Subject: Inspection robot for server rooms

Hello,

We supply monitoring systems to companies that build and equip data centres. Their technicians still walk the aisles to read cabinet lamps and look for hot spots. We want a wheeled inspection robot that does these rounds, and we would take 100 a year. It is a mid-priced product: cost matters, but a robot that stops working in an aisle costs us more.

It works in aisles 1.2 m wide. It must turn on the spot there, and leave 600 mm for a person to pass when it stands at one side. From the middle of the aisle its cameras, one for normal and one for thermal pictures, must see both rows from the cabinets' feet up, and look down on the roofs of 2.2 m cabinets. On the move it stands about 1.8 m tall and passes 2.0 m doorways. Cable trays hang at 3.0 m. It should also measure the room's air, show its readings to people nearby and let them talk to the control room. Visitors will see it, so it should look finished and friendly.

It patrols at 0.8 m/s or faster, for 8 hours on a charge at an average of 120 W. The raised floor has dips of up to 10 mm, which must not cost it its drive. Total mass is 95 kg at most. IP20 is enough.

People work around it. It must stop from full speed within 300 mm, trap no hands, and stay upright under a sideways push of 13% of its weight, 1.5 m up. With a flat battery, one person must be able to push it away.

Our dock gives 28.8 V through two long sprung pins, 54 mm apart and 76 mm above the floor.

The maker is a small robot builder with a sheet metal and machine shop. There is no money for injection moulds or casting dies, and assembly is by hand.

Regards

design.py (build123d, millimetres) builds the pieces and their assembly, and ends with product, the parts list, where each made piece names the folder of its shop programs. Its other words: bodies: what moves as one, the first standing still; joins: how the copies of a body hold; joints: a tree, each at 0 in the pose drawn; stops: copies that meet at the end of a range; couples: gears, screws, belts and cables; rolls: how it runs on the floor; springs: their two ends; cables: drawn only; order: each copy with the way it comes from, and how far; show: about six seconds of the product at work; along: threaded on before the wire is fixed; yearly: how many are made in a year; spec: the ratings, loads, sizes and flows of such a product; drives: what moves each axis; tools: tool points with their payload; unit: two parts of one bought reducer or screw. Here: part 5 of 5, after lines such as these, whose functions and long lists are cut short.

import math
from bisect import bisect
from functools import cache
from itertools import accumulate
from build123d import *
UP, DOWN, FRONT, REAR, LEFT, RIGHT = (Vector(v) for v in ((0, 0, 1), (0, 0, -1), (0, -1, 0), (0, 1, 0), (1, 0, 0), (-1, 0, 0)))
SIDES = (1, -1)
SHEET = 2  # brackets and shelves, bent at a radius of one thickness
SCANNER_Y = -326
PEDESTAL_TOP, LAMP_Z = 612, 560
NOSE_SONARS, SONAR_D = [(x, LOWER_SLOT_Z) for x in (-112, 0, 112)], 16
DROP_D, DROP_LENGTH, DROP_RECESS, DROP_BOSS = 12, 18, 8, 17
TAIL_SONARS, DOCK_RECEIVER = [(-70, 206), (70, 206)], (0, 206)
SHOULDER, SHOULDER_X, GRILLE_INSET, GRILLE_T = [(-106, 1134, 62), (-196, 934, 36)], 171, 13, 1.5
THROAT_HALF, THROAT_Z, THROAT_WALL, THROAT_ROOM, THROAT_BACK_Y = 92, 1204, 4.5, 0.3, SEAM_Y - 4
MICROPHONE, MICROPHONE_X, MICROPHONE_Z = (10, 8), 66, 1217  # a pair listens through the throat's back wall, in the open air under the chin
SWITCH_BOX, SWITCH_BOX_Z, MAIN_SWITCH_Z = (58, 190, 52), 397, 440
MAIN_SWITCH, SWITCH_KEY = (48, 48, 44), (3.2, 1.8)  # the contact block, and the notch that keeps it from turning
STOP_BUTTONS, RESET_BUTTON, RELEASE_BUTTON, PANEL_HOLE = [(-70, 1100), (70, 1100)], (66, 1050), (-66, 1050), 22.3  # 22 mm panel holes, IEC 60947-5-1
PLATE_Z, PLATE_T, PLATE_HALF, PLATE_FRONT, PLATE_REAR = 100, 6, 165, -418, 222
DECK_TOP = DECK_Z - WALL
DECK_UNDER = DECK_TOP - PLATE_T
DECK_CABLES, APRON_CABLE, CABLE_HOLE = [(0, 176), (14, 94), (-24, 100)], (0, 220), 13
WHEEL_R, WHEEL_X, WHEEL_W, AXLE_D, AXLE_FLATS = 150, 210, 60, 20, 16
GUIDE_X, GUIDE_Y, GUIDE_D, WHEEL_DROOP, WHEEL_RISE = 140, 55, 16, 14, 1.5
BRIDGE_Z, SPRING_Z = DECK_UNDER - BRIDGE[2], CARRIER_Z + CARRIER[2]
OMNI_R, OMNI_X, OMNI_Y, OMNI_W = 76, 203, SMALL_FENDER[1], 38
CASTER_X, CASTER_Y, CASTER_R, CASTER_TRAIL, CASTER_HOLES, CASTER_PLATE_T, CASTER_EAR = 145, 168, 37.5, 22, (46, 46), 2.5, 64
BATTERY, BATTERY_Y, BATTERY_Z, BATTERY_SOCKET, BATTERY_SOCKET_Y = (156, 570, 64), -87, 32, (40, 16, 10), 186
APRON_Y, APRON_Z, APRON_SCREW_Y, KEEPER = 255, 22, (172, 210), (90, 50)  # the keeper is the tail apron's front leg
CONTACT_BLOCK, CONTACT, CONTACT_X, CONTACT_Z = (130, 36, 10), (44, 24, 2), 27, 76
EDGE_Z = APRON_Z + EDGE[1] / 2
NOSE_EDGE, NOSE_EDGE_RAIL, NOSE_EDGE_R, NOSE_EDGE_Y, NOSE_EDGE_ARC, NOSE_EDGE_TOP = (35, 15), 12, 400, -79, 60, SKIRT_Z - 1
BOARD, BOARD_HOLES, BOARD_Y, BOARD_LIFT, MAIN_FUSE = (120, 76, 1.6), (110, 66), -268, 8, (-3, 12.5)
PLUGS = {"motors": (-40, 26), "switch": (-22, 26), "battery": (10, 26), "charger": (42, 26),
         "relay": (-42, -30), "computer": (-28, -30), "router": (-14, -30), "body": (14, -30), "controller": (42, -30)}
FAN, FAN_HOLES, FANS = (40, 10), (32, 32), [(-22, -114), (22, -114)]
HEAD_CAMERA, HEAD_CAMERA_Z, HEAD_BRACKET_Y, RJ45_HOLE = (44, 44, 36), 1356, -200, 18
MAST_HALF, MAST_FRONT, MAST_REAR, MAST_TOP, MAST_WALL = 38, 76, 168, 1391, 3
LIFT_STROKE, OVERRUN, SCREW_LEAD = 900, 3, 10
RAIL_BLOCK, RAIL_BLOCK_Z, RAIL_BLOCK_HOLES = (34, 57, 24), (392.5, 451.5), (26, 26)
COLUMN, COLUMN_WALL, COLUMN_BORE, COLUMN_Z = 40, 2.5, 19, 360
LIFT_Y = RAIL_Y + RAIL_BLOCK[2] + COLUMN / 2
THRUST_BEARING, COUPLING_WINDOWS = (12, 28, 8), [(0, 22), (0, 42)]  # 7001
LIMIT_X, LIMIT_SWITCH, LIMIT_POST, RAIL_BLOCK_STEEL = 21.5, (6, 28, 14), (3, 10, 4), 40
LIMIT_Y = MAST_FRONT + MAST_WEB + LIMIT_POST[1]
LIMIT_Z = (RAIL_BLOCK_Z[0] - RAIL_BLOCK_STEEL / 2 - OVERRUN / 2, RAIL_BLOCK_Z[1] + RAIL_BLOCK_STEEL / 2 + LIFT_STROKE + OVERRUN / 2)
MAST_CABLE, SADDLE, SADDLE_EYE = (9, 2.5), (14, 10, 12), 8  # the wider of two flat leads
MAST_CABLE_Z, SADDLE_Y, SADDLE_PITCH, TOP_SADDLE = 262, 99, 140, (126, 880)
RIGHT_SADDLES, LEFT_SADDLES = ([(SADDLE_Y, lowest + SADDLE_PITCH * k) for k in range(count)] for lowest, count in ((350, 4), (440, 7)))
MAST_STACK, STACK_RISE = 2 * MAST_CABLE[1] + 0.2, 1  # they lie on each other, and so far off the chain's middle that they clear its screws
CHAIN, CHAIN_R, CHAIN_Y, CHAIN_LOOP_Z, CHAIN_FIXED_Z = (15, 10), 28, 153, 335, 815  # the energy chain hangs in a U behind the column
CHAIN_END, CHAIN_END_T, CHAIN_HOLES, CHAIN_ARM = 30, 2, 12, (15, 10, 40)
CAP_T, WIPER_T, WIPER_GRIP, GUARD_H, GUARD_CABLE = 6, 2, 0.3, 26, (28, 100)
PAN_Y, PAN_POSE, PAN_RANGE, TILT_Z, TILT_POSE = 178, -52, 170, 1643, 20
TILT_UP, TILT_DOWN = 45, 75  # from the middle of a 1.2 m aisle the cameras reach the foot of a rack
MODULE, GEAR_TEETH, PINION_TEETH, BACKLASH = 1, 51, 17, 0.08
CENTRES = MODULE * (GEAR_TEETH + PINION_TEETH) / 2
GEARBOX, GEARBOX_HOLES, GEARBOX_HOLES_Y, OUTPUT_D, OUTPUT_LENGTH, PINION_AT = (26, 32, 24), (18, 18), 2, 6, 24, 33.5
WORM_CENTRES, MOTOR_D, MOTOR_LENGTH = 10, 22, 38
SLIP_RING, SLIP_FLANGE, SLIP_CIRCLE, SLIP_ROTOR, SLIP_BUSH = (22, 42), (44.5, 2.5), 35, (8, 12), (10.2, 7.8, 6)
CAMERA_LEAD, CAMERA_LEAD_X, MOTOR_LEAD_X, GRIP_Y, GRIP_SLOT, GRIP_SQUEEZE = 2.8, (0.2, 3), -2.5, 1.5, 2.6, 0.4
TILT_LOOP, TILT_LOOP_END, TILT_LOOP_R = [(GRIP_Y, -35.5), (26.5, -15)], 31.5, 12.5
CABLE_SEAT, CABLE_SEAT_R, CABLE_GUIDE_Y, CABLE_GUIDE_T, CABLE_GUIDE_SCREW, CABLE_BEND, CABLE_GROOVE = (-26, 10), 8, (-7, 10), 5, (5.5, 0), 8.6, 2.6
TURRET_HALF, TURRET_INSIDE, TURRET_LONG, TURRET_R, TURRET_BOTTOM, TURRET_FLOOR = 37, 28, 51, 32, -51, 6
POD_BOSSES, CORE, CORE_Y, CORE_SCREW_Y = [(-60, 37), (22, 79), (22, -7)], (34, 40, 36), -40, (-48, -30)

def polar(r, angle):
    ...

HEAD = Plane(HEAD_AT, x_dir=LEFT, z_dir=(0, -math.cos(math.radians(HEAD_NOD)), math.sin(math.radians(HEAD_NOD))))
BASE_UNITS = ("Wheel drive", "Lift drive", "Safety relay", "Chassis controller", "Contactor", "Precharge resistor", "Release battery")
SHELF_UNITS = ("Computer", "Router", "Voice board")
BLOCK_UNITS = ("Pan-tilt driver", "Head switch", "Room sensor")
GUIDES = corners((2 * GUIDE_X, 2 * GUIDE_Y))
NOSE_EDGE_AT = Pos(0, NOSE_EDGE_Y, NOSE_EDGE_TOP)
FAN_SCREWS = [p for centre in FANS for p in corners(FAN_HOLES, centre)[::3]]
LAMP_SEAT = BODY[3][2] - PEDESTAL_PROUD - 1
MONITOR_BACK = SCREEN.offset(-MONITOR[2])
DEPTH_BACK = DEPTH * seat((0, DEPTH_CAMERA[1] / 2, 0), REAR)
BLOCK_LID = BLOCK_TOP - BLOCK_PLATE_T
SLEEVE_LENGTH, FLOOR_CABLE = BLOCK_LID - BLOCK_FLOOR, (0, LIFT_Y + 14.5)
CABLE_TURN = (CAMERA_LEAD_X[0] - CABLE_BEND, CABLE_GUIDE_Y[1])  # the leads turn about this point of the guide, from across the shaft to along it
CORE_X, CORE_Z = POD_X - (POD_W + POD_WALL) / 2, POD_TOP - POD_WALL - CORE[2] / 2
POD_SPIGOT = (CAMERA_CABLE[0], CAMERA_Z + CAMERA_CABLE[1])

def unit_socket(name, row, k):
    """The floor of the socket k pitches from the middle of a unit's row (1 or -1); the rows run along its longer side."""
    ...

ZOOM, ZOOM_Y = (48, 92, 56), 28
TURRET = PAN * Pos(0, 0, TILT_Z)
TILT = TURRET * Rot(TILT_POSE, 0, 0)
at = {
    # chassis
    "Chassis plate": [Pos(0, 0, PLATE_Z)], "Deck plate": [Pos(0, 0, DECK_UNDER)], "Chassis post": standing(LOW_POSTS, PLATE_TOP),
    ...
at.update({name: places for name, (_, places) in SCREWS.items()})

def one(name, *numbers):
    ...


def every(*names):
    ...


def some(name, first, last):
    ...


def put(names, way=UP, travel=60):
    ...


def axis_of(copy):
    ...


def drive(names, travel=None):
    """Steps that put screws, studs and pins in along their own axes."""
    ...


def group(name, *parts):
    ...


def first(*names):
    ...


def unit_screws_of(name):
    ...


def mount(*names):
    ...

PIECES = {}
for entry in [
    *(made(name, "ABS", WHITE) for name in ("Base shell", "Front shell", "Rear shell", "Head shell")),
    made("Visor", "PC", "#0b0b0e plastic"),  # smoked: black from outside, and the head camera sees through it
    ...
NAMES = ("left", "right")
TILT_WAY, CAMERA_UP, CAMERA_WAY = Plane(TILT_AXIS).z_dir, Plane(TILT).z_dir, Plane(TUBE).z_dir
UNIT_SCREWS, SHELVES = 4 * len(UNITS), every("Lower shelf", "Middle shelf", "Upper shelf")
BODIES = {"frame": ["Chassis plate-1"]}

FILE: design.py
for k, name in enumerate(NAMES, 1):
    BODIES |= {f"{name} carrier": one("Wheel carrier", k) + one("Axle clamp", k) + one("Hub motor stator", k) + some("Ball bushing", 4 * k - 3, 4 * k) + some("Clamp screw", 4 * k - 3, 4 * k),
               f"{name} wheel": one("Hub motor rotor", k) + one("Tyre", k), f"{name} omni wheel": one("Omni wheel", k),
               f"{name} caster fork": one("Caster fork", k), f"{name} caster wheel": one("Caster wheel", k)}
BODIES |= {
    "lift screw": every("Ball screw", "Screw guide", "Tip washer", "Tip screw", "Thrust bearing inner", "Lock nut", "Coupling", "Lift servo rotor"),
    "column": every("Lift column", "Rail block", "Ball nut", "Column screw", "Ball nut screw", "Block floor", "Block floor screw", "Block sleeve", "Block lid", "Block screw", "Pan housing",
                    "Pan housing screw", "Pan motor screw", "Column grommet", "Floor bush", "Sleeve insert", "Chain arm", "Chain arm screw", "Moving end screw", *BLOCK_UNITS,
                    "Slip ring plate", "Slip ring standoff", "Slip ring stator", "Slip ring screw", "Slip ring plate screw")
    + ["Gearmotor case-1", "Pan stop pin-1", "Chain end-2"] + one("Axis bearing outer", 1, 2) + [c for name in BLOCK_UNITS for c in unit_screws_of(name)],
    "pan pinion": ["Gearmotor shaft-1", "Pinion-1", "Pinion set screw-1"],
    "turret": every("Pan shaft", "Turret left", "Turret right", "Turret dowel", "Turret screw", "Turret foot screw", "Tilt motor screw", "Tilt stop pin", "Slip ring rotor", "Slip ring bush", "Cable grip")
    + ["Axis gear-1", "Pan stop pin-2", "Gear set screw-1", "Gearmotor case-2"] + one("Axis bearing inner", 1, 2) + one("Axis bearing outer", 3, 4),
    "tilt pinion": ["Gearmotor shaft-2", "Pinion-2", "Pinion set screw-2"],
    "camera": every("Tilt shaft", "Yoke", "Yoke screw", "Camera tube", "Camera front", "Camera back", "Camera window", "Zoom camera", "Camera housing screw", "Thermal pod", "Thermal camera",
                    "Tube insert", "Pod lid", "Pod screw", "Thermal camera screw", "Pod lid screw", "Cable guide", "Cable guide screw") + ["Axis gear-2", "Gear pin-1", "Gear set screw-2"] + one("Axis bearing inner", 3, 4)}


def joint(name, kind, on, moves, point, way, **more):
    return {"name": name, "type": kind, "on": on, "moves": moves, "at": [round(v, 3) for v in point], "axis": [round(v, 6) for v in way], **more}


JOINTS = [j for side, name in zip(SIDES, NAMES) for j in (
    joint(f"{name} suspension", "slide", "frame", f"{name} carrier", (side * GUIDE_X, GUIDE_Y, WHEEL_R), UP, range=[-WHEEL_DROOP, WHEEL_RISE]),
    joint(f"{name} wheel", "hinge", f"{name} carrier", f"{name} wheel", (side * WHEEL_X, 0, WHEEL_R), LEFT),
    joint(f"{name} omni wheel", "hinge", "frame", f"{name} omni wheel", (side * OMNI_X, OMNI_Y, OMNI_R), LEFT),
    joint(f"{name} caster swivel", "hinge", "frame", f"{name} caster fork", (side * CASTER_X, CASTER_Y, PLATE_Z - 12), UP),
    joint(f"{name} caster wheel", "hinge", f"{name} caster fork", f"{name} caster wheel", (side * CASTER_X, CASTER_Y + CASTER_TRAIL, CASTER_R), LEFT))] + [
    joint("lift", "slide", "frame", "column", (0, LIFT_Y, RAIL_BLOCK_Z[0]), UP, range=[-OVERRUN, LIFT_STROKE + OVERRUN]),
    joint("lift screw", "hinge", "frame", "lift screw", (0, LIFT_Y, DECK_UNDER - THRUST_BEARING[2]), UP),
    joint("pan", "hinge", "column", "turret", (0, PAN_Y, BLOCK_LID), UP, range=[-PAN_RANGE - PAN_POSE, PAN_RANGE - PAN_POSE]),
    joint("pan pinion", "hinge", "column", "pan pinion", at["Pinion"][0].position, UP),
    joint("tilt", "hinge", "turret", "camera", TILT.position, TILT_WAY, range=[-TILT_UP - TILT_POSE, TILT_DOWN - TILT_POSE]),
    joint("tilt pinion", "hinge", "turret", "tilt pinion", at["Pinion"][1].position, TILT_WAY)]

JOINS = [[a, b, how] for how, pairs in {
    "press": [*((f"{stop}-{k}", f"Guide post-{k}") for stop in ("Lower stop", "Upper stop") for k in range(1, 5)),
              *zip(every("Axis bearing outer"), ("Pan housing-1", "Pan housing-1", "Turret right-1", "Turret left-1")), ("Gear pin-1", "Axis gear-2"),
              *zip(every("Clinch nut", "Bracket nut"), ["Tail apron-1"] * 2 + ["Head plate-1"] * 6 + ["Screen bracket-1"] * 2),
              *zip(every("Shelf nut", "Fan nut"), [shelf for shelf in SHELVES for _ in range(8)] + SHELVES[2:] * len(FAN_SCREWS)),
              *((copy, f"{host}-1") for name, host in (("Lift dowel", "Deck plate"), ("Floor bush", "Block floor"), ("Door insert", "Door frame"), ("Sleeve insert", "Block sleeve"), ("Tube insert", "Camera tube"),
                                                           ("Crown insert", "Seam ring")) for copy in every(name)),
              *zip(every("Head washer"), some("Clinch nut", 3, 6)), ("Slip ring bush-1", "Slip ring rotor-1"), ("Slip ring bush-1", "Pan shaft-1"),
              ("Pan stop pin-1", "Pan housing-1"), ("Pan stop pin-2", "Turret left-1"), *((pin, "Turret left-1") for pin in every("Tilt stop pin")), *((pin, "Turret right-1") for pin in every("Turret dowel"))],
    "clamp": [("Coupling-1", "Ball screw-1"), ("Coupling-1", "Lift servo rotor-1")],
    # Trim is bonded with an elastic adhesive or foam tape, sensors and speakers with sealant, ball bushings with retaining compound.
    "glue": [*((trim, "Base shell-1") for trim in every("Large trim ring", "Small trim ring", "Upper insert", "Lower insert", "Door frame")),
             *zip(every("Ultrasonic sensor", "Dock receiver"), ["Lower insert-1"] * len(NOSE_SONARS) + ["Tail door-1"] * (len(TAIL_SONARS) + 1)),
             *zip(every("Drop sensor"), ["Upper insert-1"] * 2 + ["Tail door-1"] * 2),
             *((trim, "Front shell-1") for trim in every("Pedestal", "Throat", "Screen frame")), ("Screen trim-1", "Screen frame-1"), ("Scanner hood-1", "Scanner floor-1"),
             *zip(every("Speaker"), every("Left shoulder", "Right shoulder")), ("Neck-1", "Head plate-1"), *((saddle, "Mast-1") for saddle in every("Cable saddle")),
             *zip(every("Ball bushing"), ["Wheel carrier-1"] * 4 + ["Wheel carrier-2"] * 4), ("Lift guard-1", "Mast cap-1"), ("Mast sleeve-1", "Mast-1"),
             *zip(every("Battery pad"), every("Nose apron", "Tail apron")), *((microphone, "Throat-1") for microphone in every("Microphone")), ("Seam ring-1", "Head shell-1"), ("Cable grip-1", "Turret right-1"),
             ("Wiper-1", "Mast cap-1"), ("Upper buffer-1", "Mast cap-1"), ("Lower buffer-1", "Deck plate-1"), ("Camera window-1", "Camera front-1")],
}.items() for a, b in pairs]


def bearing(kind, k, way, travel=30):
    return put([f"{kind} bearing inner-{k}", f"{kind} bearing outer-{k}"], way, travel)


def gearmotor(k):
    return group(f"gearmotor {k}", first(f"Gearmotor case-{k}", f"Gearmotor shaft-{k}"), drive([f"Pinion-{k}"], 30), drive([f"Pinion set screw-{k}"]))


def shelf_steps(level):
    nuts = some("Shelf nut", 8 * level + 1, 8 * level + 8) + every("Fan nut") * (level == 2)
    return [group(f"shelf {level + 1}", first(SHELVES[level]), drive(nuts, 10), put(one("Shelf grommet", 2 * level + 1, 2 * level + 2))),
            put(some("Slot nut", 4 * level + 1, 4 * level + 4), UP, 900), put([f"@shelf {level + 1}"], UP, 1100), *drive(some("Shelf screw", 4 * level + 1, 4 * level + 4)),
            *(drive(some("Tie screw", 2 * level + 1, 2 * level + 2)) if level < 2 else []), *mount(SHELF_UNITS[level])]


ORDER = group(
    "robot",
    # chassis
    first("Chassis plate-1"), put(every("Chassis post")), drive(every("Post foot screw")),

    put(every("Omni block"), DOWN), drive(every("Omni block screw")),
    [put([f"Omni wheel-{k}", f"Omni bearing sleeve-{k}"], LEFT * side, 80) for k, side in enumerate(SIDES, 1)], drive(every("Omni axle screw, thread lock")),
    [put([f"Caster plate-{k}", f"Caster fork-{k}", f"Caster wheel-{k}"], DOWN) for k in (1, 2)], put(["Battery tray-1"], DOWN),
    group("nose apron", first("Nose apron-1"), put(["Battery pad-1"], REAR), put(["Nose safety edge-1"], DOWN), drive(every("Nose edge screw"))),
    put(["@nose apron"], DOWN), drive(some("Chassis washer", 1, 12), 10), drive(some("Chassis screw", 1, 20)),
    mount(*BASE_UNITS), drive(every("Board standoff"), 20), put(["Power board-1"], UP, 200), drive(every("Board screw")),
    # The posts are screwed down with their carrier on, which sets their pitch; the bridge's screws then draw the springs shut.
    [step for k, name in enumerate(NAMES, 1) for step in (
        group(f"{name} drive", first(f"Wheel carrier-{k}"), *(put(one("Ball bushing", 4 * k - n, 4 * k - n + 2), DOWN, 90) for n in (3, 2)), put([f"Hub motor stator-{k}", f"Hub motor rotor-{k}", f"Tyre-{k}"], DOWN, 220),
              put([f"Axle clamp-{k}"], DOWN, 160), drive(some("Clamp screw", 4 * k - 3, 4 * k)), put(some("Guide post", 2 * k - 1, 2 * k), UP, 130), put(some("Lower stop", 2 * k - 1, 2 * k), DOWN, 30)),
        put([f"@{name} drive"], UP, 300))],
    drive(some("Post screw", 1, 4)), put(every("Upper stop"), UP, 100), put(every("Wheel spring"), UP, 100), put(every("Post bridge")), drive(some("Post screw", 13, 16)),
    # The lift and the frame posts are built on the deck plate, on a bench. The ball nut's screws stay a turn loose until the column has been run down,
    # so that the nut finds the screw's line, and are tightened through the mast's open back.
    group("mast", first("Mast-1"), drive(every("Cable saddle"), 15), put(["Chain end-1"], UP, 620), drive(every("Chain nut"), 15), drive(every("Fixed end screw")),
          put(["Profile rail-1"], REAR, 100), drive(every("Rail screw")), drive(every("Limit switch standoff"), 20), put(every("Limit switch"), REAR, 80), drive(every("Limit switch screw"))),
    group("thrust housing", first("Lift housing-1"), bearing("Thrust", 2, UP), bearing("Thrust", 1, UP)),
    group("chain arm", first("Chain arm-1"), put(["Chain end-2"], LEFT, 20), drive(every("Moving end screw"))),
    group("column", first("Lift column-1"), put(["Column grommet-1"], REAR, 15), put(every("Rail block"), FRONT, 30), put(["@chain arm"], REAR, 30), drive(every("Column screw")), drive(every("Chain arm screw"))),
    group("spindle", first("Ball screw-1", "Ball nut-1"), put(["Screw guide-1"]), put(["Tip washer-1"]), drive(["Tip screw-1"]), put(["@column"], UP, 950), drive(every("Ball nut screw"), 130)),
    group("servo", first("Lift servo case-1", "Lift servo rotor-1"), put(["Coupling-1"])),
    group("cap", first("Mast cap-1"), put(["Upper buffer-1"], DOWN), put(["Wiper-1"])),
    group("lift", first("Deck plate-1"), put(every("Plate grommet")), put(every("Lift dowel"), UP, 20), put(["Lower buffer-1"]), put(["@thrust housing"], DOWN), drive(some("Mast screw", 5, 8)), put(["@mast"]), drive(one("Mast screw", 1, 2), 100), {"put": one("Mast screw", 3, 4), "path": [[0, 0, -25], [0, 80, 0]]},
          put(["@spindle"], UP, 1200), put(["Lock nut-1"], DOWN, 80), put(["@servo"], DOWN, 80), drive(some("Mast screw", 9, 12), 130),
          put(["@cap"]), drive(every("Cap screw")), put(["Lift guard-1"]), put(["Mast cover-1"], REAR), drive(every("Mast cover screw")), put(every("Frame post")), drive(some("Post screw", 5, 8))),
    put(["@lift"], UP, 250), drive(every("Deck screw")), shelf_steps(0), shelf_steps(1),
    # base shell
    group("upper insert", first("Upper insert-1"), [put([copy], -axis_of(copy), 30) for copy in one("Drop sensor", 1, 2)]),
    group("door frame", first("Door frame-1"), drive(every("Door insert"), 10)),
    group("base cover", first("Base shell-1"), put(["@upper insert"], REAR, 40), put(["Lower insert-1"], REAR, 40), put(["@door frame"], FRONT, 40), drive(some("Ultrasonic sensor", 1, 3), 30),
          drive(every("Large trim ring", "Small trim ring"), 30)),
    put(["@base cover"], UP, 1420), drive(some("Shell screw", 1, 4), 15), drive(every("Housing standoff"), 20),
    group("door", first("Tail door-1"), drive(one("Ultrasonic sensor", 4, 5) + every("Dock receiver"), 30), [put([copy], -axis_of(copy), 30) for copy in one("Drop sensor", 3, 4)]),
    put(["@door"], REAR), drive(every("Door screw")),
    # upper shelf, screen and body shells
    shelf_steps(2), put(every("Fan")), drive(every("Fan screw")),
    group("screen", first("Screen bracket-1"), drive(every("Bracket nut"), 5), drive(["Touch monitor-1"], 30), drive(every("Monitor screw"))), put(["@screen"], FRONT, 150), drive(some("Tie screw", 5, 6)),
    group("depth camera", first("Depth bracket-1"), put(["Depth camera-1"], -Plane(DEPTH_BACK).z_dir, 30), drive(one("Camera screw", 3, 4))),
    group("top plate", first("Top plate-1"), put(["Top grommet-1"]), put(["@depth camera"]), drive(some("Unit screw, thread lock", UNIT_SCREWS + 1, UNIT_SCREWS + 2))),
    put(["@top plate"]), drive(some("Post screw", 9, 12)),
    [{"put": one("Unit screw, thread lock", UNIT_SCREWS + k), "path": [[0, 0, -20], [0, 45, 0], [side * 100, 0, 0]]} for k, side in zip((6, 5), SIDES)],
    [group(f"shoulder {k}", first(pod), put([f"Speaker-{k}"], RIGHT * side), put([f"Speaker grille-{k}"], LEFT * side), drive([f"Tapping screw-{k}"]))
     for k, (side, pod) in enumerate(zip(SIDES, every("Left shoulder", "Right shoulder")), 1)],
    group("back", first("Rear shell-1"), put(every("Stop button", "Reset button", "Brake release button"), REAR), put(one("Panel nut", 2, 3, 5, 6), FRONT),
          put(["@shoulder 1"], LEFT), put(["@shoulder 2"], RIGHT), drive(some("Tapping screw", 5, 8))),
    {"put": ["@back"], "path": [[0, 88, 0], [0, 0, 1150]]}, drive(some("Shell screw", 11, 16), 15),
    group("pedestal", first("Pedestal-1"), put(["Status lamp-1"], FRONT), put(["Panel nut-1"], REAR)),
    group("front", first("Front shell-1"), put(["Throat-1"], FRONT), drive(every("Microphone"), 40), drive(["Screen frame-1"], 30), drive(["Screen trim-1"], 30), put(["@pedestal"], FRONT, 120)),
    put(["@front"], FRONT, 320), drive(some("Shell screw", 5, 10), 15),
    group("scanner", first("Scanner floor-1"), put(["Laser scanner-1"]), drive(every("Scanner screw")), put(["Scanner hood-1"], UP, 80)),
    put(["@scanner"], FRONT, 280), drive(every("Scanner floor screw")),
    group("switch", first("Switch box-1"), put(["Main switch-1"], FRONT, 80), put(["Panel nut-4"], REAR)),
    group("housing", first("Mast housing-1"), put(["Housing grommet-1"], REAR, 15), put(["@switch"], REAR), drive(one("Tapping screw", 3, 4))),
    put(["@housing"], REAR, 260), drive(every("Housing screw")), put(["Mast collar-1"], UP, 700), drive(every("Collar screw")), put(["Mast sleeve-1"], FRONT, 95),
    # head
    drive(every("Neck standoff"), 60),
    group("head frame", first("Head plate-1"), drive(some("Clinch nut", 3, 8), 10), drive(every("Head washer"), 10), put(["Neck-1"], DOWN), put(["Head bracket-1"]), drive(some("Unit screw, thread lock", UNIT_SCREWS + 3, UNIT_SCREWS + 4)),
          put(["Head camera-1"], FRONT), drive(one("Camera screw", 1, 2))),
    group("seam ring", first("Seam ring-1"), drive(every("Crown insert"), 10)), group("head shell", first("Head shell-1"), put(["@seam ring"], HEAD.z_dir, 30)),
    put(["@head frame"]), drive(every("Neck screw")), {"put": ["@head shell"], "path": [[0, 66, 0], [0, 0, 200]]}, put(["Visor-1"], HEAD.z_dir, 160),
    drive(every("Crown screw")), drive(some("Shell screw", 17, 20), 15),
    # top block, pan and tilt
    put(["Block floor-1"]), put(["Floor bush-1"]), drive(every("Block floor screw")), mount(*BLOCK_UNITS),
    group("sleeve", first("Block sleeve-1"), drive(every("Sleeve insert"), 10)), put(["@sleeve"]), drive(some("Block screw", 1, 4)),
    gearmotor(1), gearmotor(2),
    group("tilt spindle", first("Tilt shaft-1"), put(["Axis gear-2"], TILT_WAY, 40), drive(["Gear set screw-2"]), put(["Gear pin-1"], TILT_WAY, 20),
          put(["Cable guide-1"], CAMERA_UP, 20), drive(["Cable guide screw-1"])),
    group("turret cover", first("Turret left-1"), bearing("Axis", 4, -TILT_WAY, 50), put(every("Tilt stop pin"), TILT_WAY, 20), put(["Pan stop pin-2"], DOWN, 20)),
    group("turret", first("Turret right-1"), bearing("Axis", 3, TILT_WAY, 50), put(every("Turret dowel"), TILT_WAY, 20), put(["@gearmotor 2"], TILT_WAY), drive(every("Tilt motor screw")),
          put(["@tilt spindle"], TILT_WAY, 70), put(["Cable grip-1"], DOWN, 15), put(["@turret cover"], TILT_WAY), drive(every("Turret screw")), put(["Pan shaft-1"], DOWN), drive(every("Turret foot screw"), 70)),
    group("pan bearings", first("Pan housing-1"), bearing("Axis", 1, DOWN), bearing("Axis", 2, UP), put(["Pan stop pin-1"])),
    group("slip ring", first("Slip ring plate-1"), put(every("Slip ring stator", "Slip ring rotor"), DOWN, 20), drive(every("Slip ring screw")), put(["Slip ring bush-1"], UP, 15)),
    group("pan", first("Block lid-1"), put(["@gearmotor 1"], DOWN), drive(every("Pan motor screw")), put(["@pan bearings"]), drive(every("Pan housing screw")),
          put(["@turret"], UP, 70), put(["Axis gear-1"], DOWN, 30), drive(["Gear set screw-1"]),
          drive(every("Slip ring standoff"), 15), put(["@slip ring"], DOWN, 20), drive(every("Slip ring plate screw"))),
    put(["@pan"], UP, 110), drive(some("Block screw", 5, 8)),
    group("lens cap", first("Camera front-1"), put(["Camera window-1"], -CAMERA_WAY, 20)),
    group("camera", first("Camera tube-1"), drive(every("Tube insert"), 10), put(["Zoom camera-1"], CAMERA_WAY, 130), put(["Yoke-1"], -CAMERA_UP), drive(some("Camera housing screw", 1, 4)),
          put(["@lens cap"], CAMERA_WAY, 20), put(["Camera back-1"], -CAMERA_WAY, 20), drive(some("Camera housing screw", 5, 12))),
    put(["@camera"], CAMERA_UP, 70), drive(every("Yoke screw")),
    group("pod", first("Thermal pod-1"), put(["Thermal camera-1"], -TILT_WAY), drive(every("Thermal camera screw"))),
    put(["@pod"], -TILT_WAY, 40), drive(every("Pod screw"), 60), put(["Pod lid-1"], -TILT_WAY, 20), drive(every("Pod lid screw")),
    # The battery goes in last, as it is changed: from behind, with the robot on its wheels.
    group("tail apron", first("Tail apron-1"), drive(one("Clinch nut", 1, 2), 10), put(["Apron grommet-1"]), put(["Battery pad-2"], FRONT), put(["Contact block-1"], REAR), drive(every("Contact block screw")),
          put(every("Charging contact"), REAR), drive(every("Contact screw")), put(["Safety edge-1"], REAR), drive(one("Tie screw", 7, 8))),
    put(["Battery-1"], REAR, 640), put(["@tail apron"], REAR, 100), drive(some("Chassis washer", 13, 16), 10), drive(some("Chassis screw", 21, 24)),
)["steps"]


def cable(d, colour, *way):
    """A lead along straight runs. Among the corners, a body's name says what carries those after it, and a number gives their radius."""
    body, radius, stops = "frame", 3.4 * d, []
    for item in way:
        if isinstance(item, str):
            body = item
        elif isinstance(item, (int, float)):
            radius = item
        else:
            stops.append((body, Vector(item), radius))
    runs = [(b[1] - a[1]).normalized() for a, b in zip(stops, stops[1:])]
    through = [(*stops[0][:2], runs[0])]
    for (body, corner, radius), before, after in zip(stops[1:], runs, runs[1:]):
        back = radius * math.tan(math.radians(before.get_angle(after)) / 2)
        through += [(body, corner - before * back, before), (body, corner + after * back, after)] if back > 0.1 else [(body, corner, after)]
    through.append((*stops[-1][:2], runs[-1]))
    through = [stop for k, stop in enumerate(through) if k == 0 or (stop[1] - through[k - 1][1]).length > 0.01]
    return {"d": d, "finish": f"{colour} rubber", "through": [[body, [round(v, 2) for v in point], [round(v, 4) for v in run]] for body, point, run in through]}


def socket(name, row, k):
    return at[name][0].position + unit_socket(name, row, k)


def plug(name):
    return at["Power board"][0].position + Vector(*PLUGS[name], BOARD[2])


def leaving(point, z, *via):
    """Straight up from a socket to the level z, then along that level."""
    return [point, (point.X, point.Y, z), *((x, y, z) for x, y in via)]


def entering(point, z):
    return leaving(point, z)[::-1]


def arch(start, z, *via, end):
    return [*leaving(start, z, *via), *entering(end, z)]


def riser(x, y, low, high):
    return [(x, y, low), (x, y, high)]


def placed(place, *points):
    return [(place * Pos(*p)).position for p in points]


def behind(name, k, x):
    """Straight back out of a sensor in the skin."""
    back = DROP_LENGTH + 3 if name == "Drop sensor" else 16
    return placed(at[name][k - 1], (x, 0, -back), (x, 0, -back - 13))


def sensor_bus(start, *sensors, via=None):
    """A lead from its start to the first sensor, and from each sensor on to the next; via gives a corner on the way to the k-th."""
    ways = [start, *(behind(*sensor, 2) for sensor in sensors)]
    return [cable(3, "grey", *way, *(via or {}).get(k, ()), *behind(*sensor, -2)[::-1]) for k, (way, sensor) in enumerate(zip(ways, sensors))]


def up_the_shaft(start, x):
    """From the slip ring's rotor, up the pan shaft's bore and through the grip in the turret's floor."""
    rotor = at["Slip ring rotor"][0].position.Z + SLIP_ROTOR[1] - TILT_Z
    return ["turret", *placed(TURRET, *riser(*start, rotor, rotor + 10), (x, GRIP_Y, TURRET_BOTTOM - 15))]


def tilt_loop(k):
    """Round the back of the tilt shaft, through its guide and into its bore. A braided sleeve guards the loop; it isn't drawn"""
    x, bend, z = CAMERA_LEAD_X[k], CABLE_BEND + k * CAMERA_LEAD, CABLE_SEAT_R + CABLE_GROOVE / 2
    y = CABLE_TURN[1] - bend
    return [TILT_LOOP_R, *placed(TURRET, *((x, *corner) for corner in TILT_LOOP)), "camera", *placed(TILT, (x, TILT_LOOP_END, z)),
            bend, *placed(TILT, (x, y, z)), 3.4 * CAMERA_LEAD, *placed(TILT, (-13.5, y, z), (-22, y, 0))]


def chain_loop(r, x=0):
    return ["column", r, *((x + side * r, CHAIN_Y, CHAIN_LOOP_Z - r) for side in (-1, 1))]


def up_the_mast(side, top_z):
    """The way of the inner (-1) or outer (1) flat lead: it comes up through the deck, lies folded on the wall, rolls in the energy chain at 10 times its thickness, and then rises inside the column."""
    by, (x, y), top = side * MAST_STACK / 4, DECK_CABLES[2], TOP_SADDLE[1]
    wall, lane, r = MAST_WALL - MAST_HALF + SADDLE_EYE - by, -24.7 - by, CHAIN_R + by
    inside = LIFT_Y + COLUMN_BORE / 2 + 2 + MAST_STACK / 2 + by
    return [*riser(x, y + by, MAST_CABLE_Z - by, DECK_TOP + 4), *riser(wall, SADDLE_Y, RIGHT_SADDLES[0][1] - SADDLE[1], top), (wall, 130, top), (lane, 139, top), (lane, CHAIN_Y, top), (STACK_RISE - r, CHAIN_Y, 850),
            *chain_loop(r, STACK_RISE), 3.4 * MAST_CABLE[1], (STACK_RISE + r, CHAIN_Y, 418), *riser(0, CHAIN_Y + 3 + by, 430, 444), *riser(FLOOR_CABLE[0], inside, 468, top_z)]


SLIP_END = at["Slip ring stator"][0].position - UP * SLIP_RING[1]
BATTERY_PLUGS = [Vector(side * BATTERY_SOCKET[0] / 4, BATTERY_SOCKET_Y, BATTERY_Z + BATTERY[2] - BATTERY_SOCKET[2]) for side in (-1, 1)]

# Supply rails, all from the 25.6 V 50 Ah battery through the power board's 30 A fuse and the main switch:
#   24 V motors, 25 A at the peak: contactor, then the wheel drive (hub motors, brakes, encoders), looped on to the lift drive (servo, brake, encoder, limit switches).
#   24 V logic, 5.4 A at the peak with the two converters, on a 6.3 A fuse: safety relay, computer (scanner, depth camera and lamp on its ports), and router, whose PoE feeds the head camera and the mast.
#   24 V pan and tilt, 1.2 A at the peak: from the logic rail through the safety relay's two contacts, up the mast on 0.75 mm2, to the pan-tilt driver (2 A an axis; each motor takes 0.6 A).
#   12 V, 2 A, made on the board: voice module (microphones, speakers, fans), looped on to the monitor.
#   5 V, 1 A, made on the board: chassis controller, and on its two RS485 buses the ultrasonic sensors, the drop sensors and the dock receiver.
#   PoE, 12 of 25 W, up the mast: head switch, which gives Ethernet and 12 V to the zoom camera, the thermal camera, the room sensor and the pan-tilt driver's logic and encoders.
# A second supply, 24 V 1.2 Ah, is the release battery, which the logic rail keeps charged. While the brake release button is held, it feeds the wheel brakes' coils 0.9 A,
# so that the robot can be pushed to its dock with a flat battery, a blown fuse or the main switch off.
# The board's plugs have two pins for 24 V, three for 12 V and four for 5 V, so that no load fits a higher rail.
# CAN runs from the battery's gauge (charge, current, temperature) to the chassis controller, on to the lift drive, and ends at the wheel drive.
# The safety relay reads both stop buttons, the safety edges of nose and tail, the lift guard, and the scanner's guard field, which reaches 400 mm ahead of the nose.
# The chassis controller mutes that field below 0.3 m/s, with a train of pulses that ends if its program hangs.
# The relay stops all five drives. Wheels and lift lose their torque by their safe torque off inputs and by the contactor, whose mirror contact it checks, and their brakes close.
# Its own contacts cut the supply of pan and tilt, whose worms then hold. The computer and the cameras stay on.
# After the reset button it charges the drives through the precharge resistor for 0.5 s, and then closes the contactor. The reset button's cores run in the stop buttons' lead.
# The dock charges at 28.8 V through the tail contacts, a fuse and an ideal diode, which keeps the contacts dead; a divider tells the controller, by its plug, when they are live.
# The contacts' leads are soldered to their backs
# The cameras' leads end in 1.25 mm crimp housings, which pass the 8 mm bores one by one; the mast's leads get their upper plugs after they are drawn in.
# The slip ring carries 21 cores: six for each camera, and nine for the tilt motor and its encoder.
# Leads to the shells, the tail door and the tail apron have in-line plugs, and looms are tied to the posts every 150 mm; neither is drawn
CABLES = [
    # power, and the stop circuit
    cable(9, "red", *arch(BATTERY_PLUGS[0], 172, (-39, 150), (-39, 20), (PLUGS["battery"][0], -150), end=plug("battery"))),
    cable(9, "red", *leaving(plug("switch"), 252, (-104, -242), (-104, DECK_CABLES[0][1]), DECK_CABLES[0]), (*DECK_CABLES[0], 366), *riser(0, 199, 394, MAIN_SWITCH_Z - MAIN_SWITCH[1] / 2)),
    cable(9, "red", *arch(plug("motors"), 222, (-104, -242), (-104, 60), end=socket("Contactor", -1, 1))),
    cable(9, "red", *arch(socket("Contactor", -1, 0), 237, (-112, -339), end=socket("Wheel drive", 1, -3))),
    cable(7, "red", *arch(socket("Wheel drive", 1, 4), 222, (130, -339), end=socket("Lift drive", -1, -3))),
    *(cable(4, colour, (side * CONTACT_X, APRON_Y + SHEET + CONTACT_BLOCK[2], CONTACT_Z), (side * CONTACT_X, APRON_Y - 12, CONTACT_Z), *riser(side * 4, APRON_CABLE[1] - 2, 82, 125),
            (24 + side * 4, 200 - side * 2, 160), (24 + side * 4, 200 - side * 2, z), (57, 180, z), (57, 108, z), (96, 104, z),
            (96, -242, z), *entering(plug("charger") + REAR * 2.5 * side, z)) for side, colour, z in ((1, "red", 192), (-1, "black", 198))),
    cable(5, "orange", *arch(plug("relay"), 212, (-42, -262), (-130, -262), end=socket("Safety relay", 1, -3))),
    cable(4, "yellow", *arch(socket("Safety relay", 1, 3), 266, (-116, -90), (-116, 100), end=socket("Contactor", -1, -1))),
    cable(4, "yellow", *leaving(socket("Safety relay", 1, 2), 274, (-8, -112)), (-8, -112, 330), *riser(-8, -62, 380, 1020), *riser(-8, -104, 1060, 1094), (-70, -104, 1094), (-70, -58, 1094)),
    cable(4, "yellow", (-70, -58, 1105), (-70, -94, 1105), (70, -94, 1105), (70, -58, 1105)),
    cable(3, "yellow", (70, -58, 1094), (70, -82, 1094), (RESET_BUTTON[0], -82, RESET_BUTTON[1]), (RESET_BUTTON[0], -48, RESET_BUTTON[1])),
    cable(4, "yellow", *arch(socket("Safety relay", -1, -3), 216, (-150, -250), (-108, -326), end=socket("Wheel drive", 1, -1))),
    cable(3, "yellow", *arch(socket("Safety relay", 1, -1), 280, end=socket("Lift drive", 1, 0))),
    cable(3, "yellow", *leaving(socket("Safety relay", 1, 1), 280, (-98, -110), (-98, 30), (-10, 40), (14, 92)), (14, 92, 314), *riser(*GUARD_CABLE, 350, MAST_TOP + CAP_T)),
    cable(3, "yellow", *leaving(socket("Safety relay", 1, 0), 269.5, (-92, -120), (-92, 112), (-48, 112), (-48, 184)), (-48, 184, 160), (-24, 208, 140), *riser(0, APRON_CABLE[1] + 4, 122, EDGE_Z), (0, APRON_Y + SHEET, EDGE_Z)),
    cable(3, "yellow", *leaving(socket("Safety relay", -1, -2), 214, (-172, -200), (-172, -368)), (-172, -368, NOSE_EDGE_TOP - NOSE_EDGE[1] / 2),
          *placed(NOSE_EDGE_AT, (*polar(NOSE_EDGE_R - NOSE_EDGE[0], 271 - NOSE_EDGE_ARC / 2), -NOSE_EDGE[1] / 2))),
    cable(3, "yellow", *leaving(socket("Safety relay", 1, -2), 268, (-70, -264), (-22, -264)), (-22, -264, 315), (-2.5, -270, 315), (-2.5, SCANNER_Y + 32, 315)),
    cable(3, "yellow", *arch(socket("Safety relay", -1, 2), 244.5, (-80, -40), (84, 40), (84, 110), end=socket("Chassis controller", -1, -1))),
    cable(3, "orange", *arch(socket("Safety relay", -1, 3), 258, (-110, -95), (-110, 108), end=socket("Precharge resistor", -1, -1))),
    cable(3, "orange", *arch(socket("Precharge resistor", -1, 1), 190, end=socket("Contactor", 1, 1))),
    # the brake release: its battery's charging lead, the loop through the button, and the lead to the brakes' input
    cable(3, "orange", *arch(socket("Safety relay", -1, -1), 229, (-70, -200), (38, 30), (38, 98), (57, 114), (57, 138), end=socket("Release battery", 1, 0))),
    cable(4, "yellow", *leaving(socket("Release battery", 1, -2), 256, (82, 104), (82, 50), (4, -60), (4, -112)), (4, -112, 325), *riser(4, -74, 380, 700), *riser(-2, -74, 760, 1000),
          (-2, -100, RELEASE_BUTTON[1]), (RELEASE_BUTTON[0], -100, RELEASE_BUTTON[1]), (RELEASE_BUTTON[0], -48, RELEASE_BUTTON[1])),
    cable(3, "yellow", *arch(socket("Release battery", 1, -1), 222, (88, 110), (88, 50), (52, -40), (52, -310), end=socket("Wheel drive", 1, 1))),
    # motors and the chassis' sensors
    *(cable(6.5, "black", f"{name} carrier", (side * 118, 0, WHEEL_R), (side * 95, 0, WHEEL_R), "frame", (side * 95, -64, 132), (side * 102, -130, 166), (side * 102, -326, 166),
            *entering(socket("Wheel drive", 1, 5 * side), 166)) for side, name in zip(SIDES, NAMES)),
    cable(8, "orange", *leaving(socket("Lift drive", -1, 3), 216, (106, -80), (106, 53), (0, 53)), (0, 53, 150), (0, LIFT_Y - 30, 150)),
    cable(3, "grey", *leaving(socket("Lift drive", 1, 1), 270, (100, -100), (100, 0), (12, 60), (12, 95.5)), (12, 95.5, 330), *riser(LIMIT_X, LIMIT_Y + LIMIT_SWITCH[2] / 2, 350, LIMIT_Z[0] - LIMIT_SWITCH[1] / 2)),
    cable(3, "grey", *leaving(socket("Lift drive", 1, 2), 275, (104, -96), (104, 2), (16, 62), (16, 95.5)), (16, 95.5, 320), *riser(GUARD_CABLE[0], 96, 345, 1310), *riser(LIMIT_X, LIMIT_Y + LIMIT_SWITCH[2] / 2, 1340, LIMIT_Z[1] - LIMIT_SWITCH[1] / 2)),
    cable(4, "orange", *arch(plug("controller"), 238, (42, -264), (112, -264), (112, 90), end=socket("Chassis controller", -1, -2))),
    cable(4, "violet", *arch(BATTERY_PLUGS[1], 212, (50, 188), end=socket("Chassis controller", -1, 1))),
    cable(4, "violet", *arch(socket("Chassis controller", 1, -2), 230, (115, 92), (115, -92), end=socket("Lift drive", 1, -1))),
    cable(4, "violet", *arch(socket("Lift drive", 1, -2), 205, (150, -250), (110, -326), end=socket("Wheel drive", 1, 2))),
    *sensor_bus(leaving(socket("Chassis controller", 1, -1), 246, (104, 100), (104, -370)), ("Drop sensor", 1), *(("Ultrasonic sensor", k) for k in (3, 2, 1)), ("Drop sensor", 2),
                via={1: [(122, -392, 210)], 4: [(-122, -392, 210)]}),
    *sensor_bus(leaving(socket("Chassis controller", 1, 1), 206), ("Ultrasonic sensor", 5), ("Drop sensor", 3), ("Dock receiver", 1), ("Drop sensor", 4), ("Ultrasonic sensor", 4)),
    # power goes up the right side of the body, and signals up the left
    cable(6, "orange", *leaving(plug("computer"), 170), *riser(-38, -256, 270, 320), *riser(-73, -211, 380, 510), *entering(socket("Computer", -1, -5), 510)),
    cable(5, "orange", *leaving(plug("router"), 170), *riser(-38, -244, 290, 310), *riser(-80, -207, 372, 690), *entering(socket("Router", -1, -2), 690)),
    cable(5, "orange", *leaving(plug("body"), 170), *riser(0, -254, 255, 320), *riser(-76, -200, 384, 935), *entering(socket("Voice board", 1, -3), 935)),
    cable(5, "blue", *leaving(socket("Chassis controller", -1, 0), 264, (94, 100), (94, -112), (20, -112)), (20, -112, 330), *riser(76, -205, 380, 500), *entering(socket("Computer", 1, 2), 500)),
    cable(4, "black", (1.5, SCANNER_Y + 32, 315), (1.5, -268, 315), (30, -262, 330), *riser(76, -211, 380, 490), *entering(socket("Computer", 1, -4), 490)),
    cable(3, "green", *leaving(socket("Computer", -1, -6), LAMP_Z, (0, -268)), (0, LAMP_SEAT + 26, LAMP_Z)),
    cable(5, "blue", *leaving(socket("Computer", 1, -2), 520), *riser(72, -210, 570, 690), *entering(socket("Router", 1, -2), 690)),
    cable(4, "black", *leaving(socket("Computer", 1, 0), 520), *riser(71, -202, 570, 935), *entering(socket("Voice board", 1, 3), 935)),
    cable(5, "black", *leaving(socket("Computer", 1, -1), 510), *riser(81, -208, 560, 960), *placed(MONITOR_BACK.location, (8, -85, -40), (8, -85, 0))),
    cable(4, "black", *leaving(socket("Computer", 1, 1), 515), *riser(78, -200, 565, 980), *riser(30, -190, 1040, 1100), *riser(5, -113, 1150, 1239), *placed(DEPTH_BACK, (0, 0, 16), (0, 0, 0))),
    cable(4, "orange", *leaving(socket("Voice board", -1, -1), 950), *placed(MONITOR_BACK.location, (-8, -85, -34), (-8, -85, 0))),
    *(cable(3, "red", *leaving(socket("Voice board", 1, side), 925, (side * 22, -160)), (side * 22, -160, 894), (side * 22, FANS[0][1] - FAN[0] / 2, 894)) for side in SIDES),
    *(cable(3, "red", *leaving(socket("Voice board", 1, 2 * side), 965, (side * 110, -186)), *riser(side * 110, SHOULDER[0][0], 1060, SHOULDER[0][1] - 40), (side * 160, SHOULDER[0][0], SHOULDER[0][1] - 40),
            (side * 160, SHOULDER[0][0], SHOULDER[0][1] - 17)) for side in SIDES),
    *(cable(2.5, "grey", *leaving(socket("Voice board", -1, 3 * side), 1000, (side * 100, -186)), *riser(side * 102, -148, 1100, MICROPHONE_Z), (side * MICROPHONE_X, -148, MICROPHONE_Z),
            (side * MICROPHONE_X, THROAT_BACK_Y + MICROPHONE[1], MICROPHONE_Z)) for side in SIDES),
    cable(5, "blue", *leaving(socket("Router", 1, 3), 720), *riser(6, -66, 800, 1110), *riser(-3, -111, 1160, HEAD_CAMERA_Z), (0, HEAD_BRACKET_Y, HEAD_CAMERA_Z)),
    # Two flat continuous-flex leads go up the mast: PoE, and the switched 24 V for pan and tilt.
    cable(MAST_CABLE[1], "blue", *leaving(socket("Router", -1, 3), 690, (-7, -130)), *riser(-7, -74, 690, 380), *riser(DECK_CABLES[2][0], -104, 325, MAST_CABLE_Z + MAST_STACK / 4),
          *up_the_mast(-1, 1480), *entering(socket("Head switch", -1, -2), 1480)),
    cable(MAST_CABLE[1], "red", *leaving(socket("Safety relay", -1, 1), MAST_CABLE_Z - MAST_STACK / 4, (-140, -138), (DECK_CABLES[2][0], -138)),
          *up_the_mast(1, 1468), *entering(socket("Pan-tilt driver", -1, -1), 1468)),
    cable(CHAIN[1], "black", (-CHAIN_R, CHAIN_Y, CHAIN_FIXED_Z - CHAIN_END / 2), *chain_loop(CHAIN_R), (CHAIN_R, CHAIN_Y, RAIL_BLOCK_Z[0] - CHAIN_END / 2)),
    cable(3, "grey", "column", *arch(socket("Head switch", -1, 2), 1474, end=socket("Room sensor", 1, 1))),
    cable(3, "grey", "column", *arch(socket("Head switch", -1, 1), 1466, end=socket("Pan-tilt driver", 1, 0))),
    cable(3, "black", "column", *leaving(socket("Pan-tilt driver", 1, 1), 1500), *riser(45, PAN_Y - CENTRES - WORM_CENTRES, 1525, BLOCK_LID - (GEARBOX[2] + MOTOR_D) / 2)),
    # to the slip ring's stator, and on from its rotor
    cable(2.5, "black", "column", *leaving(socket("Pan-tilt driver", -1, 0), SLIP_END.Z)),
    *(cable(CAMERA_LEAD, "black", "column", *arch(socket("Head switch", -1, k), 1470, end=SLIP_END + way)) for k, way in ((-1, (3, -7)), (0, (7, -3)))),
    cable(2.5, "black", *up_the_shaft((-1.6, -1), MOTOR_LEAD_X), *placed(TURRET, (MOTOR_LEAD_X, GRIP_Y, -36.5), (MOTOR_LEAD_X, 26, -36.5), (-8.2, 34, -30.9))),
    cable(CAMERA_LEAD, "black", *up_the_shaft((1.6, -1), CAMERA_LEAD_X[1]), *tilt_loop(1), *placed(TILT, *riser(CORE_X, -CAMERA_LEAD / 2, 0, CORE_Z), (CORE_X, CORE_Y + CORE[1] / 2, CORE_Z))),
    cable(CAMERA_LEAD, "black", *up_the_shaft((0, 1.7), CAMERA_LEAD_X[0]), *tilt_loop(0), *placed(TILT, (-62, CAMERA_LEAD / 2, 0), (-62, *POD_SPIGOT), (-ZOOM[0] / 2, *POD_SPIGOT))),
]

product = {
    "name": "Data centre inspection robot",
    "yearly": 100,
    "pieces": PIECES,
    "bodies": BODIES,
    "joins": JOINS,
    "joints": JOINTS,
    # Pan and tilt have pins that meet just beyond the controller's ranges.
    "stops": [*({"joint": f"{name} suspension", "at": travel, "between": [f"Wheel carrier-{k}", f"{stop}-{2 * k - 1}"]}
                for k, name in enumerate(NAMES, 1) for travel, stop in ((-WHEEL_DROOP, "Lower stop"), (WHEEL_RISE, "Upper stop"))),
              {"joint": "lift", "at": -OVERRUN, "between": ["Ball nut-1", "Lower buffer-1"]}, {"joint": "lift", "at": LIFT_STROKE + OVERRUN, "between": ["Rail block-2", "Upper buffer-1"]}],
    "couples": [{"follows": "lift screw", "drive": "lift", "ratio": -360 / SCREW_LEAD, "between": ["Ball screw-1", "Ball nut-1"], "unit": True},
                *({"follows": f"{name} pinion", "drive": name, "ratio": -GEAR_TEETH / PINION_TEETH, "between": [f"Pinion-{k}", f"Axis gear-{k}"]} for k, name in enumerate(("pan", "tilt"), 1))],
    "springs": [{"copy": f"Wheel spring-{k + 1}", "from": [f"{NAMES[k // 2]} carrier", [x, y, SPRING_Z]], "to": ["frame", [x, y, BRIDGE_Z]]} for k, (x, y) in enumerate(GUIDES)],
    "rolls": {"along": list(FRONT), "wheels": [[f"{name} {wheel}", f"{piece}-{k}"] for k, name in enumerate(NAMES, 1)
                                               for wheel, piece in (("wheel", "Tyre"), ("omni wheel", "Omni wheel"), ("caster wheel", "Caster wheel"))]},
    # The wheels run at 0.8 m/s ahead, and at 0.2 m/s in reverse or with the lift up. The gearmotors' slipping clutches limit pan and tilt.
    "drives": [*({"joint": f"{name} wheel", "by": [f"Hub motor stator-{k}", f"Hub motor rotor-{k}"], "rated": 11, "peak": 22, "speed": 306, "brake": True} for k, name in enumerate(NAMES, 1)),
               {"joint": "lift", "by": ["Lift servo case-1", "Lift servo rotor-1"], "rated": 200, "peak": 600, "speed": 150, "brake": True},
               {"joint": "pan", "by": ["Gearmotor case-1", "Gearmotor shaft-1"], "rated": 0.93, "peak": 0.93, "speed": 60},
               {"joint": "tilt", "by": ["Gearmotor case-2", "Gearmotor shaft-2"], "rated": 0.93, "peak": 0.93, "speed": 30}],
    "tools": [{"on": "Zoom camera-1", "at": list(at["Zoom camera"][0].position), "payload_kg": 0.3}],
    "cables": CABLES,
    "order": ORDER,
    "show": [{"move": {"roll": 600}, "seconds": 1.2}, {"move": {"lift": 600, "pan": -38, "tilt": -45}, "seconds": 1.8}, {"light": True, "seconds": 0.3},
             {"move": {"lift": 0, "tilt": 50}, "seconds": 1.8}, {"move": {"pan": 142, "tilt": -10}, "seconds": 1.5}, {"move": {"roll": 1100, "pan": 0, "tilt": 0}, "seconds": 1.6}],
    "spec": {"grams": 75000, "size": [None, None, 1800], "volts": 25.6, "watts": 120, "run_hours": 8, "ip": 20},
}
